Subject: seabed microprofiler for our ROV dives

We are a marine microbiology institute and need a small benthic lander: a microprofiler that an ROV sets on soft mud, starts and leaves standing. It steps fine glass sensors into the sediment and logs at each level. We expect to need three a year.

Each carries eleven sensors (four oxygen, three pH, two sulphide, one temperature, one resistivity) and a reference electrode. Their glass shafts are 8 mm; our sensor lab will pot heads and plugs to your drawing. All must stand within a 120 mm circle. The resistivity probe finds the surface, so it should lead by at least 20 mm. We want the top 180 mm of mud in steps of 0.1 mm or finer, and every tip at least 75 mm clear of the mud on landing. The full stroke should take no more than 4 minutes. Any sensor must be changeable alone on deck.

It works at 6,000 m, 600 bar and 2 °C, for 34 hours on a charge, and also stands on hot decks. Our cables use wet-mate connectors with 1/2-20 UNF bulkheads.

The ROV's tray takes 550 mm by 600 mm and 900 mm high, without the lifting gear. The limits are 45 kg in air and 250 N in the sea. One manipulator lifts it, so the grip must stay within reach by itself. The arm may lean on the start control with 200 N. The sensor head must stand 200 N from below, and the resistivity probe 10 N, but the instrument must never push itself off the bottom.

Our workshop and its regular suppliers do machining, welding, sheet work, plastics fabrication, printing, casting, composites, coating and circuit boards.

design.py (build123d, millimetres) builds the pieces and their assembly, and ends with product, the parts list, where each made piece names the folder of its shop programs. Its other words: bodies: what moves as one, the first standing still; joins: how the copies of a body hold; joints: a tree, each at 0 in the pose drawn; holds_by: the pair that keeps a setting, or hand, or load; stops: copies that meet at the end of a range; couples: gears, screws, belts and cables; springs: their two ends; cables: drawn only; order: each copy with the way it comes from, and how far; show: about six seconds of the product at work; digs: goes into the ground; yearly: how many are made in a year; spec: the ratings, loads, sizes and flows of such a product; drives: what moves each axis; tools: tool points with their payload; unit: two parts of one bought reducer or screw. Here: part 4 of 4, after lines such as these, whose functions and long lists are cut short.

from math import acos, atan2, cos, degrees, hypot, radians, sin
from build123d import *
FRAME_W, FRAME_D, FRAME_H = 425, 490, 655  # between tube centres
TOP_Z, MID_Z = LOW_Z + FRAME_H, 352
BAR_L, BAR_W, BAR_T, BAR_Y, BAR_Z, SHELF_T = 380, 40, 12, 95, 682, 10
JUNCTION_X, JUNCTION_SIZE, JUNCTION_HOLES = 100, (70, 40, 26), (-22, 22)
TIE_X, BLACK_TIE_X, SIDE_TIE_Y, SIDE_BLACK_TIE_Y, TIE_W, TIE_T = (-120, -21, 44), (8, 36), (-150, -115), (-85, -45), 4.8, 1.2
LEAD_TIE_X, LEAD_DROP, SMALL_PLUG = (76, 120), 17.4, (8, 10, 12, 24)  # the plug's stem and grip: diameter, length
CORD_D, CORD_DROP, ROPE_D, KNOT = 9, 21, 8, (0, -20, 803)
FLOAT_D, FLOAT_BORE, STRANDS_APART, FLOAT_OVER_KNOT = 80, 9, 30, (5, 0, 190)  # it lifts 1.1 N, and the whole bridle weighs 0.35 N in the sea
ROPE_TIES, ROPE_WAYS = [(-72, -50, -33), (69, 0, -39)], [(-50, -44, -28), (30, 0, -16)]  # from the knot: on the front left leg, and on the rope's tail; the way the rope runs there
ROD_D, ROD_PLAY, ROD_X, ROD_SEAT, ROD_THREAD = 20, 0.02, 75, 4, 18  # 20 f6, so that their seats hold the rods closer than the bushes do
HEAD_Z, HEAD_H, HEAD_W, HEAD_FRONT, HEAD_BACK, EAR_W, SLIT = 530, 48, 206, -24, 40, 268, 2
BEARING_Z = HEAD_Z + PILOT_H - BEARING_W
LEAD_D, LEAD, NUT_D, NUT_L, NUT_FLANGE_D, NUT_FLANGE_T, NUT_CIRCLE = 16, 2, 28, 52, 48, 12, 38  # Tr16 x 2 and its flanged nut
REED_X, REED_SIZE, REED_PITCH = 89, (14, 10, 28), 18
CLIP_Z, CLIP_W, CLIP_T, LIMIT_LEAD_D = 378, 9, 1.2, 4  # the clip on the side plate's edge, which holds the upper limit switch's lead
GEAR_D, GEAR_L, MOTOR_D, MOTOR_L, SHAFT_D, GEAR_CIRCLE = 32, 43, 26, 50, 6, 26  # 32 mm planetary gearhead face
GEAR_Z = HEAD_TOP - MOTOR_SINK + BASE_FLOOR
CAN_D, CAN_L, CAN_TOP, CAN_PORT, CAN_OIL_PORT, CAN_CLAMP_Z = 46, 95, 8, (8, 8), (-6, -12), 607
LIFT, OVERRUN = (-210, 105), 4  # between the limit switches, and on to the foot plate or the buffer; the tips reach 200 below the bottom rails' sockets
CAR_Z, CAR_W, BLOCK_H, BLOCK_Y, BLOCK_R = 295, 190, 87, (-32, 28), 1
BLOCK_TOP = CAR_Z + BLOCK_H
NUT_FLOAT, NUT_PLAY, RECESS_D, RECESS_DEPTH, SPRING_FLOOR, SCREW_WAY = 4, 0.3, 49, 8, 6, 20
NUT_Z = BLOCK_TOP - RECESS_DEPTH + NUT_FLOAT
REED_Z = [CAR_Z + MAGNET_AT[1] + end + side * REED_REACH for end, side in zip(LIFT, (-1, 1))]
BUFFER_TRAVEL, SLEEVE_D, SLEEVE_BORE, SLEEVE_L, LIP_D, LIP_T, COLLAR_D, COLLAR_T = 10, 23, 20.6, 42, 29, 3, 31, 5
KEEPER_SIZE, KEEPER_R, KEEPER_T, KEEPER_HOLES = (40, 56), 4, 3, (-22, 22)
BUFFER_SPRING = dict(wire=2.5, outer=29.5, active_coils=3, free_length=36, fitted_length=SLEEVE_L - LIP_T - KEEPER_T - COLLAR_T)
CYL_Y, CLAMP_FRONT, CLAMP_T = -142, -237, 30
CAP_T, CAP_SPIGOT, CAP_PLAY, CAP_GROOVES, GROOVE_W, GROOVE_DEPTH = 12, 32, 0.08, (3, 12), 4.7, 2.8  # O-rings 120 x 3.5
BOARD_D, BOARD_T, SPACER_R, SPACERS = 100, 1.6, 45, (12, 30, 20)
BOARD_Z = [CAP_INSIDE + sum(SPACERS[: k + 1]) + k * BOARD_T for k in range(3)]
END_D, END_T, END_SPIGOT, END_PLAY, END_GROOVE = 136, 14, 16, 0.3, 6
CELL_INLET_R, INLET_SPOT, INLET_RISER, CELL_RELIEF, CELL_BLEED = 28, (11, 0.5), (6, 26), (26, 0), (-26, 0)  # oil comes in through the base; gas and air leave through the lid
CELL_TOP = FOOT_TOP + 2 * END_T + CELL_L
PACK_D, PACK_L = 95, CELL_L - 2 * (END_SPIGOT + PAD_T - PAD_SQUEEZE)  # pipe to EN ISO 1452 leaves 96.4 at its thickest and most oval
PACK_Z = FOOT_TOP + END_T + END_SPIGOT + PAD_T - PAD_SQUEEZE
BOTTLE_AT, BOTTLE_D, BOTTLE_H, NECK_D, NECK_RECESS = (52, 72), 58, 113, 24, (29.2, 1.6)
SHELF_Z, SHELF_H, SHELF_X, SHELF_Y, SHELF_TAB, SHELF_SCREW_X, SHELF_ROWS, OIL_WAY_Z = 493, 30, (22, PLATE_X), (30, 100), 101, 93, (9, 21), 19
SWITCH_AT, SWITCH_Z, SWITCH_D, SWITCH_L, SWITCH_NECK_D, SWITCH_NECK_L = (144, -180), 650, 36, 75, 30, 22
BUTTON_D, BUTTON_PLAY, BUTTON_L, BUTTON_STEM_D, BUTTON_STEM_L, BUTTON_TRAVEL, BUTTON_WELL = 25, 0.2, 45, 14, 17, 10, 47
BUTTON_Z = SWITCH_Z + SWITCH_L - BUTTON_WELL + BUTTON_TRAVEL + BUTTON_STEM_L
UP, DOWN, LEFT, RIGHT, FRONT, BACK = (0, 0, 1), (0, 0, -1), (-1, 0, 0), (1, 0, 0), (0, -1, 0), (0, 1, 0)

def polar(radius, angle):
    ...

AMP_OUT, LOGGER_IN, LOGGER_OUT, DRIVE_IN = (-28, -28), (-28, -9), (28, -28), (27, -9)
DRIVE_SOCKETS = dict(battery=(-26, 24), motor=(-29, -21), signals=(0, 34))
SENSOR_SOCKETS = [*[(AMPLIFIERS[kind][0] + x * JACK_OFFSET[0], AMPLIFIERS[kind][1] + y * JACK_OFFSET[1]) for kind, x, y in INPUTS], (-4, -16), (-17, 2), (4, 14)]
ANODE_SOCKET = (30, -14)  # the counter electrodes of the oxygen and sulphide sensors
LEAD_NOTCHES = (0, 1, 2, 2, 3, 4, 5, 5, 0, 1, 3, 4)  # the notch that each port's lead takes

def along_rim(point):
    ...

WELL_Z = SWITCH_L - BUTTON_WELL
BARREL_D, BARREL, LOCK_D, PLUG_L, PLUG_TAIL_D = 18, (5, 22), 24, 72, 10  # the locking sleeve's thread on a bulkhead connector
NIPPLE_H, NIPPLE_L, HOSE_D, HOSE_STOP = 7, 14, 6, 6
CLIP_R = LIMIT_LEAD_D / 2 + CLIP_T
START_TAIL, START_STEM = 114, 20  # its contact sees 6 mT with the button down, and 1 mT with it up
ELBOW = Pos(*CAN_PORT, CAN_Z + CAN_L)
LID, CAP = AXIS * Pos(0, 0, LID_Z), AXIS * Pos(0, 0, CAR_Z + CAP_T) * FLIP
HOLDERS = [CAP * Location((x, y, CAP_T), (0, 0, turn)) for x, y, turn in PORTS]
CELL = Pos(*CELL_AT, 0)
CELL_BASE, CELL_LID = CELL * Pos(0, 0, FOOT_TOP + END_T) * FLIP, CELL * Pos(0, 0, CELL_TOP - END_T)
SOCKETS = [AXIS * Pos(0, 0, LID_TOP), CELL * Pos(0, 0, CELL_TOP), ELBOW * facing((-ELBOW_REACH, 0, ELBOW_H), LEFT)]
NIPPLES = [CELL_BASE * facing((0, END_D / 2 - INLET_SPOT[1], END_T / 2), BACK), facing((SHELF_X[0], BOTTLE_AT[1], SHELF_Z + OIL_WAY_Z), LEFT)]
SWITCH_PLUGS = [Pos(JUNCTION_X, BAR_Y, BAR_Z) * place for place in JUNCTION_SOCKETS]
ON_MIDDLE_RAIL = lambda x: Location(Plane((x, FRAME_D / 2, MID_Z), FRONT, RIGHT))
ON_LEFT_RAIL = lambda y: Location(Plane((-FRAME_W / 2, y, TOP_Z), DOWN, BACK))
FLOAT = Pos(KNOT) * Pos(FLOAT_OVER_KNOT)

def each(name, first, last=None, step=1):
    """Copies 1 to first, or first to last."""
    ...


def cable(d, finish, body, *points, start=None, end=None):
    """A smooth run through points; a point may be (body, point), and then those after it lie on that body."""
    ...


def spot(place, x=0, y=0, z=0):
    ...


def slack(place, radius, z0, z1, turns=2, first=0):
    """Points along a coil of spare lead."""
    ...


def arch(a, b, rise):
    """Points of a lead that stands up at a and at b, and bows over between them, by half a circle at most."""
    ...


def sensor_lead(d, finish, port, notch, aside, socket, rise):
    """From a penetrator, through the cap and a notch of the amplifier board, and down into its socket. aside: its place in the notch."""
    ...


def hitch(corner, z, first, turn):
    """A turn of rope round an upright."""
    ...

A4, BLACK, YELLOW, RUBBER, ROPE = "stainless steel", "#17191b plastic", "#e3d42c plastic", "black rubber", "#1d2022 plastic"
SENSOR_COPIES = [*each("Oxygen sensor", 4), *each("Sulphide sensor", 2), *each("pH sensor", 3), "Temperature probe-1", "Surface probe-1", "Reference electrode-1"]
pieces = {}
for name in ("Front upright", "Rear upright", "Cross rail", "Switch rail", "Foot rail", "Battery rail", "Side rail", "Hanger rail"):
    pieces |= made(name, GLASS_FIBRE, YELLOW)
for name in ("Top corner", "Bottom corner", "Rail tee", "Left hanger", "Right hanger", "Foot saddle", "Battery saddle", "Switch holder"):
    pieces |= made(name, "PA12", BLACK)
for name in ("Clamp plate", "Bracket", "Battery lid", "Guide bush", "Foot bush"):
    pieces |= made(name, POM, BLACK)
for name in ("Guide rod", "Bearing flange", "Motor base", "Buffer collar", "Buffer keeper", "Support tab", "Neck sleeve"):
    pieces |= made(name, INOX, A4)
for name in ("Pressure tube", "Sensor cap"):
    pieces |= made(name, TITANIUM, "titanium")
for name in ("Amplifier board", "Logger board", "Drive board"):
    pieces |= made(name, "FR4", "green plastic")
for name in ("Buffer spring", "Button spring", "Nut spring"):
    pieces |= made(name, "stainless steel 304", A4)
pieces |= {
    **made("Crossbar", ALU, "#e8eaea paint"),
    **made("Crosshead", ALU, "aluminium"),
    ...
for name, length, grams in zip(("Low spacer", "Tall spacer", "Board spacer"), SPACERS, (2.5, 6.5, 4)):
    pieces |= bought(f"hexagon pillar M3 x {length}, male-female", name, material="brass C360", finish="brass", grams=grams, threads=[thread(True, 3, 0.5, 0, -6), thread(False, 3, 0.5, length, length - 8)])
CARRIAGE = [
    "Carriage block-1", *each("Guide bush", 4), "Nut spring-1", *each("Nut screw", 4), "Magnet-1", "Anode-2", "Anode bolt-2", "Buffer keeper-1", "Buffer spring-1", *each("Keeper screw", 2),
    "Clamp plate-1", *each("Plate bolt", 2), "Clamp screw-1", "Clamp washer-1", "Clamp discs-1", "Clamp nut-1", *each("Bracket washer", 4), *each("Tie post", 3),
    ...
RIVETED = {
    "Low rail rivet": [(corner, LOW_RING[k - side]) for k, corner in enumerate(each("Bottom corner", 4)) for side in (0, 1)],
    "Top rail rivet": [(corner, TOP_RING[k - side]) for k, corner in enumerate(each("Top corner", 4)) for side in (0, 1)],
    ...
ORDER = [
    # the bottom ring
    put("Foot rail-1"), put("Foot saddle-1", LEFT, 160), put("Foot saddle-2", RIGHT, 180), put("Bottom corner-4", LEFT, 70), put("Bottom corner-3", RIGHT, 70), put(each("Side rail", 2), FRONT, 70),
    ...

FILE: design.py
# Supply: 25.9 V from the cell pack (5 A fuse; under 0.1 A logging, 0.7 A at the motor's limit), by the battery cable, junction and umbilical to J1 of the drive board (2 A fuse).
# 5 V, 1 A: the drive board's converter; it feeds the logger board, the amplifier board and the encoder.
# Motor: bridge DRV8871 on the drive board, limited to 0.64 A, by J2, umbilical, junction and motor cable. Its encoder: 5 V, ground, A and B in the same cables, to J3. There is no brake.
# Limit switches: normally closed, each in the bridge's command for its own direction, by their cables, junction and umbilical to J3.
# Start button: its reed contact reaches the controller by the start cable and J3; a second press has it stop the motor. There is no emergency stop.
# Overload: at about 100 N from the mud the carriage stays behind the lead nut, before the cage lifts at 140 N. The logger board's Hall sensor sees the nut's magnet sink, 13 mV a millimetre
# from the reading taken at the top of each profile; at 1.5 of the 4 mm the controller stops and draws the sensors back. The motor's current only reports a jam. A glass tip that meets a stone is lost.
# Memory: 16 MB of flash, for 524,000 scans of 32 bytes: 131 profiles of 200 mm in steps of 50 um, or four scans a second for the battery's 34 hours.
# Data: RS-232 from the logger board through J3 and the umbilical to the junction's deck socket, so that battery, motor and sensors stay connected. A coin cell keeps the clock while the battery is unplugged.
# Sensors: each plugs into its penetrator. From there a coaxial lead, whose screen is the guard, or a twisted pair goes through a notch to its socket on top of the amplifier board.
CORD_Z, JUNCTION_Z, JUNCTION_FRONT, JUNCTION_LEFT = TOP_Z - CORD_DROP, BAR_Z - JUNCTION_SIZE[2] / 2, BAR_Y - JUNCTION_SIZE[1] / 2, JUNCTION_X - JUNCTION_SIZE[0] / 2
MOTOR_TOP, PACK_TOP = GEAR_Z + GEAR_L + MOTOR_L, PACK_Z + PACK_L
on_board = lambda k, at, above=0: (at[0], CYL_Y + at[1], BOARD_Z[k] + BOARD_T + above)
on_float = lambda side, z: spot(FLOAT, side * STRANDS_APART / 2, 0, z)
from_knot = lambda x, y, z: (KNOT[0] + x, KNOT[1] + y, KNOT[2] + z)
in_tie = lambda k, along=0: spot(ON_MIDDLE_RAIL(LEAD_TIE_X[k]), LEAD_DROP, 0, along)
CABLES = [
    # The umbilical is 440 long up to its first tie, and the lowest carriage asks for 375. All of that loop swings, though only its first span is drawn to
    cable(CORD_D, RUBBER, "carriage", spot(SOCKETS[0], z=PLUG_L), ("frame", (-167, -120, 543)), (-219, -115, 546), (-210, -160, 596), (-164, -215, 645), *[(x, -FRAME_D / 2, CORD_Z) for x in (TIE_X[0] + 4, -70, *TIE_X[1:])],
          (76, -212, 660), (82, -120, 655), (85, 0, 665), (JUNCTION_X - 15, JUNCTION_FRONT, JUNCTION_Z), start=UP, end=BACK),
    # motor cable, battery cable
    cable(CORD_D, RUBBER, "frame", spot(SOCKETS[2], z=PLUG_L), (-135, 8, 690), (-172, 34, 672), (-140, 62, 664), (-60, 62, 672), (10, 70, JUNCTION_Z), (JUNCTION_LEFT, BAR_Y - 10, JUNCTION_Z), start=LEFT, end=RIGHT),
    cable(CORD_D, RUBBER, "frame", spot(SOCKETS[1], z=PLUG_L), (-42, 152, 628), (5, 116, 662), (JUNCTION_LEFT, BAR_Y + 10, JUNCTION_Z), start=UP, end=RIGHT),
    # start switch, upper and lower limit switch
    cable(5, RUBBER, "frame", (*SWITCH_AT, SWITCH_Z - START_TAIL), (141, -160, 514), (137, -138, 540), (124, -105, 615), (92, -88, 640), (64, -72, 608), (82, -56, 573), (107, -44, 594), (114, -15, 642),
          spot(SWITCH_PLUGS[0], z=SMALL_PLUG[3]), start=DOWN, end=BACK),
    cable(LIMIT_LEAD_D, RUBBER, "frame", *[(REED_X, HEAD_BACK - CLIP_R, z) for z in (REED_Z[1] - REED_SIZE[2] / 2, CLIP_Z + 12, CLIP_Z, CLIP_Z - 6)], (98, 35, 362), (112, 35, 377), (119, 50, 400), (118, 76, 410),
          (117, 125, 390), (98, 200, 358), in_tie(1, -6), in_tie(1, 3), (142, 219, 358), (178, 218, 394), (190, 220, 480), (184, 205, 600), (135, 188, 650), spot(SWITCH_PLUGS[1], z=SMALL_PLUG[3]), start=DOWN, end=FRONT),
    cable(LIMIT_LEAD_D, RUBBER, "frame", (REED_X - REED_SIZE[0] / 2, 35, REED_Z[0]), (66, 54, 92), (72, 130, 90), (68, 200, 135), (50, 222, 325), in_tie(0, -6), in_tie(0, 6), (98, 224, 372), (96, 205, 480), (89, 180, 640),
          spot(SWITCH_PLUGS[2], z=SMALL_PLUG[3]), start=LEFT, end=FRONT),
    # oil hose from the compensator to the battery
    cable(HOSE_D, "#6f7030 plastic", "frame", *[spot(NIPPLES[1], z=HOSE_STOP + z) for z in (0, 16)], (-30, 70, 508), (-46, 68, 486), (-26, 66, 440), (-22, 68, 392), (-36, 60, 250), (-50, 46, 112),
          *[spot(NIPPLES[0], z=HOSE_STOP + z) for z in (16, 0)], start=LEFT, end=BACK),
    # leads inside the motor can and the battery, coiled so that can and lid come off far enough to unplug them
    *[cable(1.5, colour, "frame", spot(ELBOW, 2 * k - 4, -3, 1 - CAN_TOP), (*polar(13, 10 * k - 20), MOTOR_TOP + 3), *slack(Pos(), 16.5, MOTOR_TOP - 5 - 2 * k, MOTOR_TOP - 12 - 2 * k, 1, 20),
            (*polar(16, 85 + 10 * k), MOTOR_TOP + 1), (*polar(7, 130 + 20 * k), MOTOR_TOP), end=DOWN) for k, colour in enumerate(("red plastic", "black plastic", "grey plastic"))],
    *[cable(2.5, colour, "frame", spot(CELL_LID, 2 * side, 0, END_T - 12), spot(CELL_LID, 2 * side, 0, 1 - END_SPIGOT), *slack(CELL, 24 + 3 * side, PACK_TOP + 5, PACK_TOP + 2, 1, 90 - 45 * side),
            spot(CELL, *polar(15, 180 - 45 * side), PACK_TOP), start=DOWN, end=DOWN) for side, colour in ((-1, "red plastic"), (1, "black plastic"))],
    # leads inside the cylinder, coiled likewise
    *[cable(2.5, colour, "carriage", spot(LID, 0.07 * x, 0.07 * y, 0), spot(LID, 0.07 * x, 0.07 * y, -CAP_SPIGOT + 1), *slack(LID * Pos(x, y, -CAP_SPIGOT), 10, -4, -11, first=along_rim((x, y))),
            on_board(2, (x, y), 8), on_board(2, (x, y)), start=DOWN, end=DOWN) for (x, y), colour in zip(DRIVE_SOCKETS.values(), ("red plastic", "blue plastic", "grey plastic"))],
    *[cable(1.5, "grey plastic", "carriage", on_board(k, out), on_board(k + 1, out, 7), on_board(k + 1, (out[0], (out[1] + into[1]) / 2), 16), on_board(k + 1, into, 7), on_board(k + 1, into), start=UP, end=DOWN)
      for k, (out, into) in enumerate(((AMP_OUT, LOGGER_IN), (LOGGER_OUT, DRIVE_IN)))],
    *[sensor_lead(1.5, "white plastic", HOLDERS[k], notch, (-1, 1 - 2 * (notch in LEAD_NOTCHES[:k])), SENSOR_SOCKETS[k], 8 + 3 * (notch in LEAD_NOTCHES[:k])) for k, notch in enumerate(LEAD_NOTCHES)],
    *[sensor_lead(0.8, "blue plastic", HOLDERS[k], 0, (1, 0.9 * k - 2.25), (ANODE_SOCKET[0] - 5 + 2 * k, ANODE_SOCKET[1]), 5) for k in range(6)],
    # the bridle, in spans between its knot and ties: four legs hitched to the uprights, the lifting loop through the float, and the tail
    cable(ROPE_D, ROPE, "frame", from_knot(-17, -8, -4), from_knot(*ROPE_TIES[0]), end=ROPE_WAYS[0]),
    cable(ROPE_D, ROPE, "frame", from_knot(*ROPE_TIES[0]), (-116, -115, 742), (-146, -165, 702), (-164, -196, 645), *hitch(0, 606, 0, -52), start=ROPE_WAYS[0]),
    cable(ROPE_D, ROPE, "frame", from_knot(12, -10, -16), (60, -80, 740), (104, -122, 710), (165, -140, 660), (182, -200, 620), *hitch(1, 600, 180, 52)),
    cable(ROPE_D, ROPE, "frame", from_knot(16, 10, -4), (52, 40, 750), (100, 110, 710), (150, 170, 675), (180, 200, 628), *hitch(2, 608, 180, -52)),
    cable(ROPE_D, ROPE, "frame", from_knot(-12, 10, -16), (-37, 40, 739), (-60, 100, 706), (-110, 160, 682), (-172, 200, 630), *hitch(3, 608, 0, 52)),
    cable(ROPE_D, ROPE, "frame", from_knot(-12, 0, 20), from_knot(-17, 0, 45), from_knot(-10, 0, 85), on_float(-1, -FLOAT_D / 2), on_float(-1, FLOAT_D / 2 - 8),
          *arch(on_float(-1, FLOAT_D / 2 - 3), on_float(1, FLOAT_D / 2 - 3), STRANDS_APART / 2), on_float(1, FLOAT_D / 2 - 8), on_float(1, -FLOAT_D / 2), from_knot(20, 0, 75), from_knot(12, 0, 20)),
    cable(ROPE_D, ROPE, "frame", from_knot(19, 0, 2), from_knot(43, 0, -25), from_knot(*ROPE_TIES[1]), from_knot(75, 0, -42)),
    # a lanyard, hitched to the left top rail and the middle rail
    cable(5, ROPE, "frame", *slack(ON_LEFT_RAIL(-100), 19, -3, 3, 1, 270), (-190, -90, 650), (-186, -70, 610), (-190, 50, 503), (-184, 190, 392), *slack(ON_MIDDLE_RAIL(-178), 22, -3, 3, 1, 45),
          start=DOWN, end=(0, 1, -1)),
]

product = {
    "name": "Deep-sea sediment microprofiler",
    "yearly": 3,
    "pieces": pieces,
    "bodies": {
        "frame": ["Foot plate-1"],
        "carriage": CARRIAGE,
        "screw": ["Lead screw-1", "Bearing inner ring-1", "Bearing shim-1", "Bearing nut-1", "Screw hub-1", "Coupling disc-1", "Motor hub-1", *each("Hub screw", 2), "Gearmotor shaft-1"],
        "nut": ["Lead nut-1", "Trip finger-1", "Trip magnet-1"],
        "buffer": ["Buffer sleeve-1", "Buffer collar-1"],
        "button": ["Start button-1", "Magnet-2"],
    },
    "joins": [
        *[[f"{name}-{k}", copy, "stake"] for name, pairs in RIVETED.items() for k, pair in enumerate(pairs, 1) for copy in pair],
        *[[copy, "Carriage block-1", how] for copy in each("Guide bush", 4) for how in ("press", "snap")],
        *[[copy, "Crosshead-1", "clamp"] for copy in each("Guide rod", 2)],
        *[[copy, "Switch rail-1", "tie"] for copy in each("Cable tie", 3) + each("Black tie", 2)],
        *[[copy, "Hanger rail-1", "tie"] for copy in each("White tie", 2) + each("Black tie", 3, 4)],
        *[[copy, "Locking sleeve-1", "tie"] for copy in each("Lock tie", 2)],
        *[[copy, "Battery rail-1", "tie"] for copy in each("Lead tie", 2)], ["Bladder tie-1", "Motor bladder-1", "tie"], ["Plug tie-1", "Plug-3", "tie"],
        *[[copy, "Junction-1", "press"] for copy in [*each("Switch plug", 3), "Deck plug-1"]],
        ["Foot bush-1", "Foot plate-1", "press"], ["Shaft seal-1", "Motor base-1", "press"], ["Buffer collar-1", "Buffer sleeve-1", "press"], ["Motor bladder-1", "Elbow nipple-1", "press"],
        ["Magnet-1", "Carriage block-1", "glue"], ["Magnet-2", "Start button-1", "glue"], ["Trip magnet-1", "Trip finger-1", "glue"], ["Desiccant-1", "Lid-1", "glue"],
        *[[copy, "Cell pack-1", "glue"] for copy in each("Cell pad", 2)],
        ["Pressure tube-1", "Clamp plate-1", "clamp"], ["Can clamp-1", "Motor can-1", "clamp"], ["Motor can-1", "Motor base-1", "clamp"],
        ["Battery strap-1", "Battery tube-1", "clamp"], ["Battery strap-1", "Battery saddle-1", "clamp"],
    ],
    "joints": [
        {"name": "lift", "type": "slide", "on": "frame", "moves": "carriage", "at": [0, 0, CAR_Z + BLOCK_H / 2], "axis": UP, "range": [LIFT[0] - OVERRUN, LIFT[1] + OVERRUN], "holds_by": ["Lead nut-1", "Lead screw-1"]},
        {"name": "screw", "type": "hinge", "on": "frame", "moves": "screw", "at": [0, 0, BEARING_Z], "axis": UP},
        {"name": "overload", "type": "slide", "on": "carriage", "moves": "nut", "at": [0, 0, NUT_Z], "axis": DOWN, "range": [0, NUT_FLOAT]},
        {"name": "buffer", "type": "slide", "on": "carriage", "moves": "buffer", "at": [ROD_X, 0, BLOCK_TOP], "axis": DOWN, "range": [0, BUFFER_TRAVEL]},
        {"name": "start", "type": "slide", "on": "frame", "moves": "button", "at": [*SWITCH_AT, BUTTON_Z], "axis": DOWN, "range": [0, BUTTON_TRAVEL]},
    ],
    "stops": [
        {"joint": "lift", "at": LIFT[0] - OVERRUN, "between": ["Guide bush-1", "Foot plate-1"]},
        {"joint": "lift", "at": LIFT[1] + OVERRUN, "between": ["Buffer collar-1", "Crosshead-1"]},  # a sprung stop, which gives 10 more
        {"joint": "overload", "at": 0, "between": ["Lead nut-1", "Nut screw-1"]},
        {"joint": "overload", "at": NUT_FLOAT, "between": ["Lead nut-1", "Carriage block-1"]},
        {"joint": "buffer", "at": 0, "between": ["Buffer sleeve-1", "Buffer keeper-1"]},
        {"joint": "buffer", "at": BUFFER_TRAVEL, "between": ["Buffer sleeve-1", "Guide bush-4"]},
        {"joint": "start", "at": 0, "between": ["Start button-1", "Button screw-1"]},
        {"joint": "start", "at": BUTTON_TRAVEL, "between": ["Start button-1", "Switch body-1"]},
    ],
    "couples": [{"follows": "screw", "drive": "lift", "ratio": -360 / LEAD, "between": ["Lead screw-1", "Lead nut-1"], "unit": True}],
    "springs": [
        {"copy": "Nut spring-1", "from": ["carriage", [0, 0, CAR_Z + SPRING_FLOOR]], "to": ["nut", [0, 0, NUT_Z - NUT_L]]},
        {"copy": "Buffer spring-1", "from": ["carriage", [ROD_X, 0, BLOCK_TOP + KEEPER_T]], "to": ["buffer", [ROD_X, 0, BLOCK_TOP + KEEPER_T + BUFFER_SPRING["fitted_length"]]]},
        {"copy": "Button spring-1", "from": ["frame", [*SWITCH_AT, SWITCH_Z + WELL_Z]], "to": ["button", [*SWITCH_AT, BUTTON_Z]]},
    ],
    # 1.3 N m and 54 rpm at the gearhead, and 1.45 N m at the current limit; the self-locking screw is 21% efficient.
    # Rated and peak are those of the working stroke, downward. On the way back the preload between the nut's halves takes 190 N and leaves 670 and 770 N, for a carriage of 160 N
    "drives": [{"joint": "lift", "by": ["Gearmotor-1", "Gearmotor shaft-1"], "rated": 800, "peak": 950, "speed": 1.8, "brake": False}],
    "tools": [{"on": "Sensor cap-1", "at": [0, CYL_Y, CAR_Z], "payload_kg": 1}],  # the middle of the face that carries the eleven sensors in their holders; their mass is estimated
    "digs": SENSOR_COPIES,
    "cables": CABLES,
    "order": ORDER,
    "show": [
        {"move": {"lift": LIFT[1]}, "seconds": 1.2},
        {"move": {"start": BUTTON_TRAVEL}, "seconds": 0.3},
        {"move": {"start": 0}, "seconds": 0.3},
        {"move": {"lift": 30}, "seconds": 1},
        *[{"move": {"lift": level}, "seconds": 0.5} for level in (-20, -70, -120, LIFT[0])],
        {"move": {"lift": 0}, "seconds": 1.2},
    ],
    "spec": {
        "grams": 33000,
        "volts": 25.9, "watts": 11, "run_hours": 34,  # the watts are the motor's, which runs for a few minutes of each profile
        "work": [{"drive": "lift", "by": "motor", "out": "lift", "travel": LIFT[1] - LIFT[0], "newtons": 200, "rated": 800}],
        "loads": [{"on": "Start button-1", "newtons": 200, "way": DOWN}, {"on": "Sensor cap-1", "newtons": 200, "way": UP}, {"on": "Surface probe-1", "newtons": 10, "way": UP},
                  {"in": "Pressure tube-1", "bar": 600}],  # the sea's, which stand outside and stress the wall as much
        "flows": [
            {"of": "oil", "bar": 0.3, "in": [*BOTTLE_AT, SHELF_Z], "out": list(spot(NIPPLES[1], z=HOSE_STOP - 1)), "bore": 2.5},  # from the compensator bottle to the hose
            {"of": "oil", "bar": 0.3, "in": list(spot(NIPPLES[0], z=HOSE_STOP - 1)), "out": list(spot(CELL, *CELL_RELIEF, CELL_TOP - 12)), "bore": 1.5},  # from the hose, round the pack, to the relief valve
        ],
    },
}
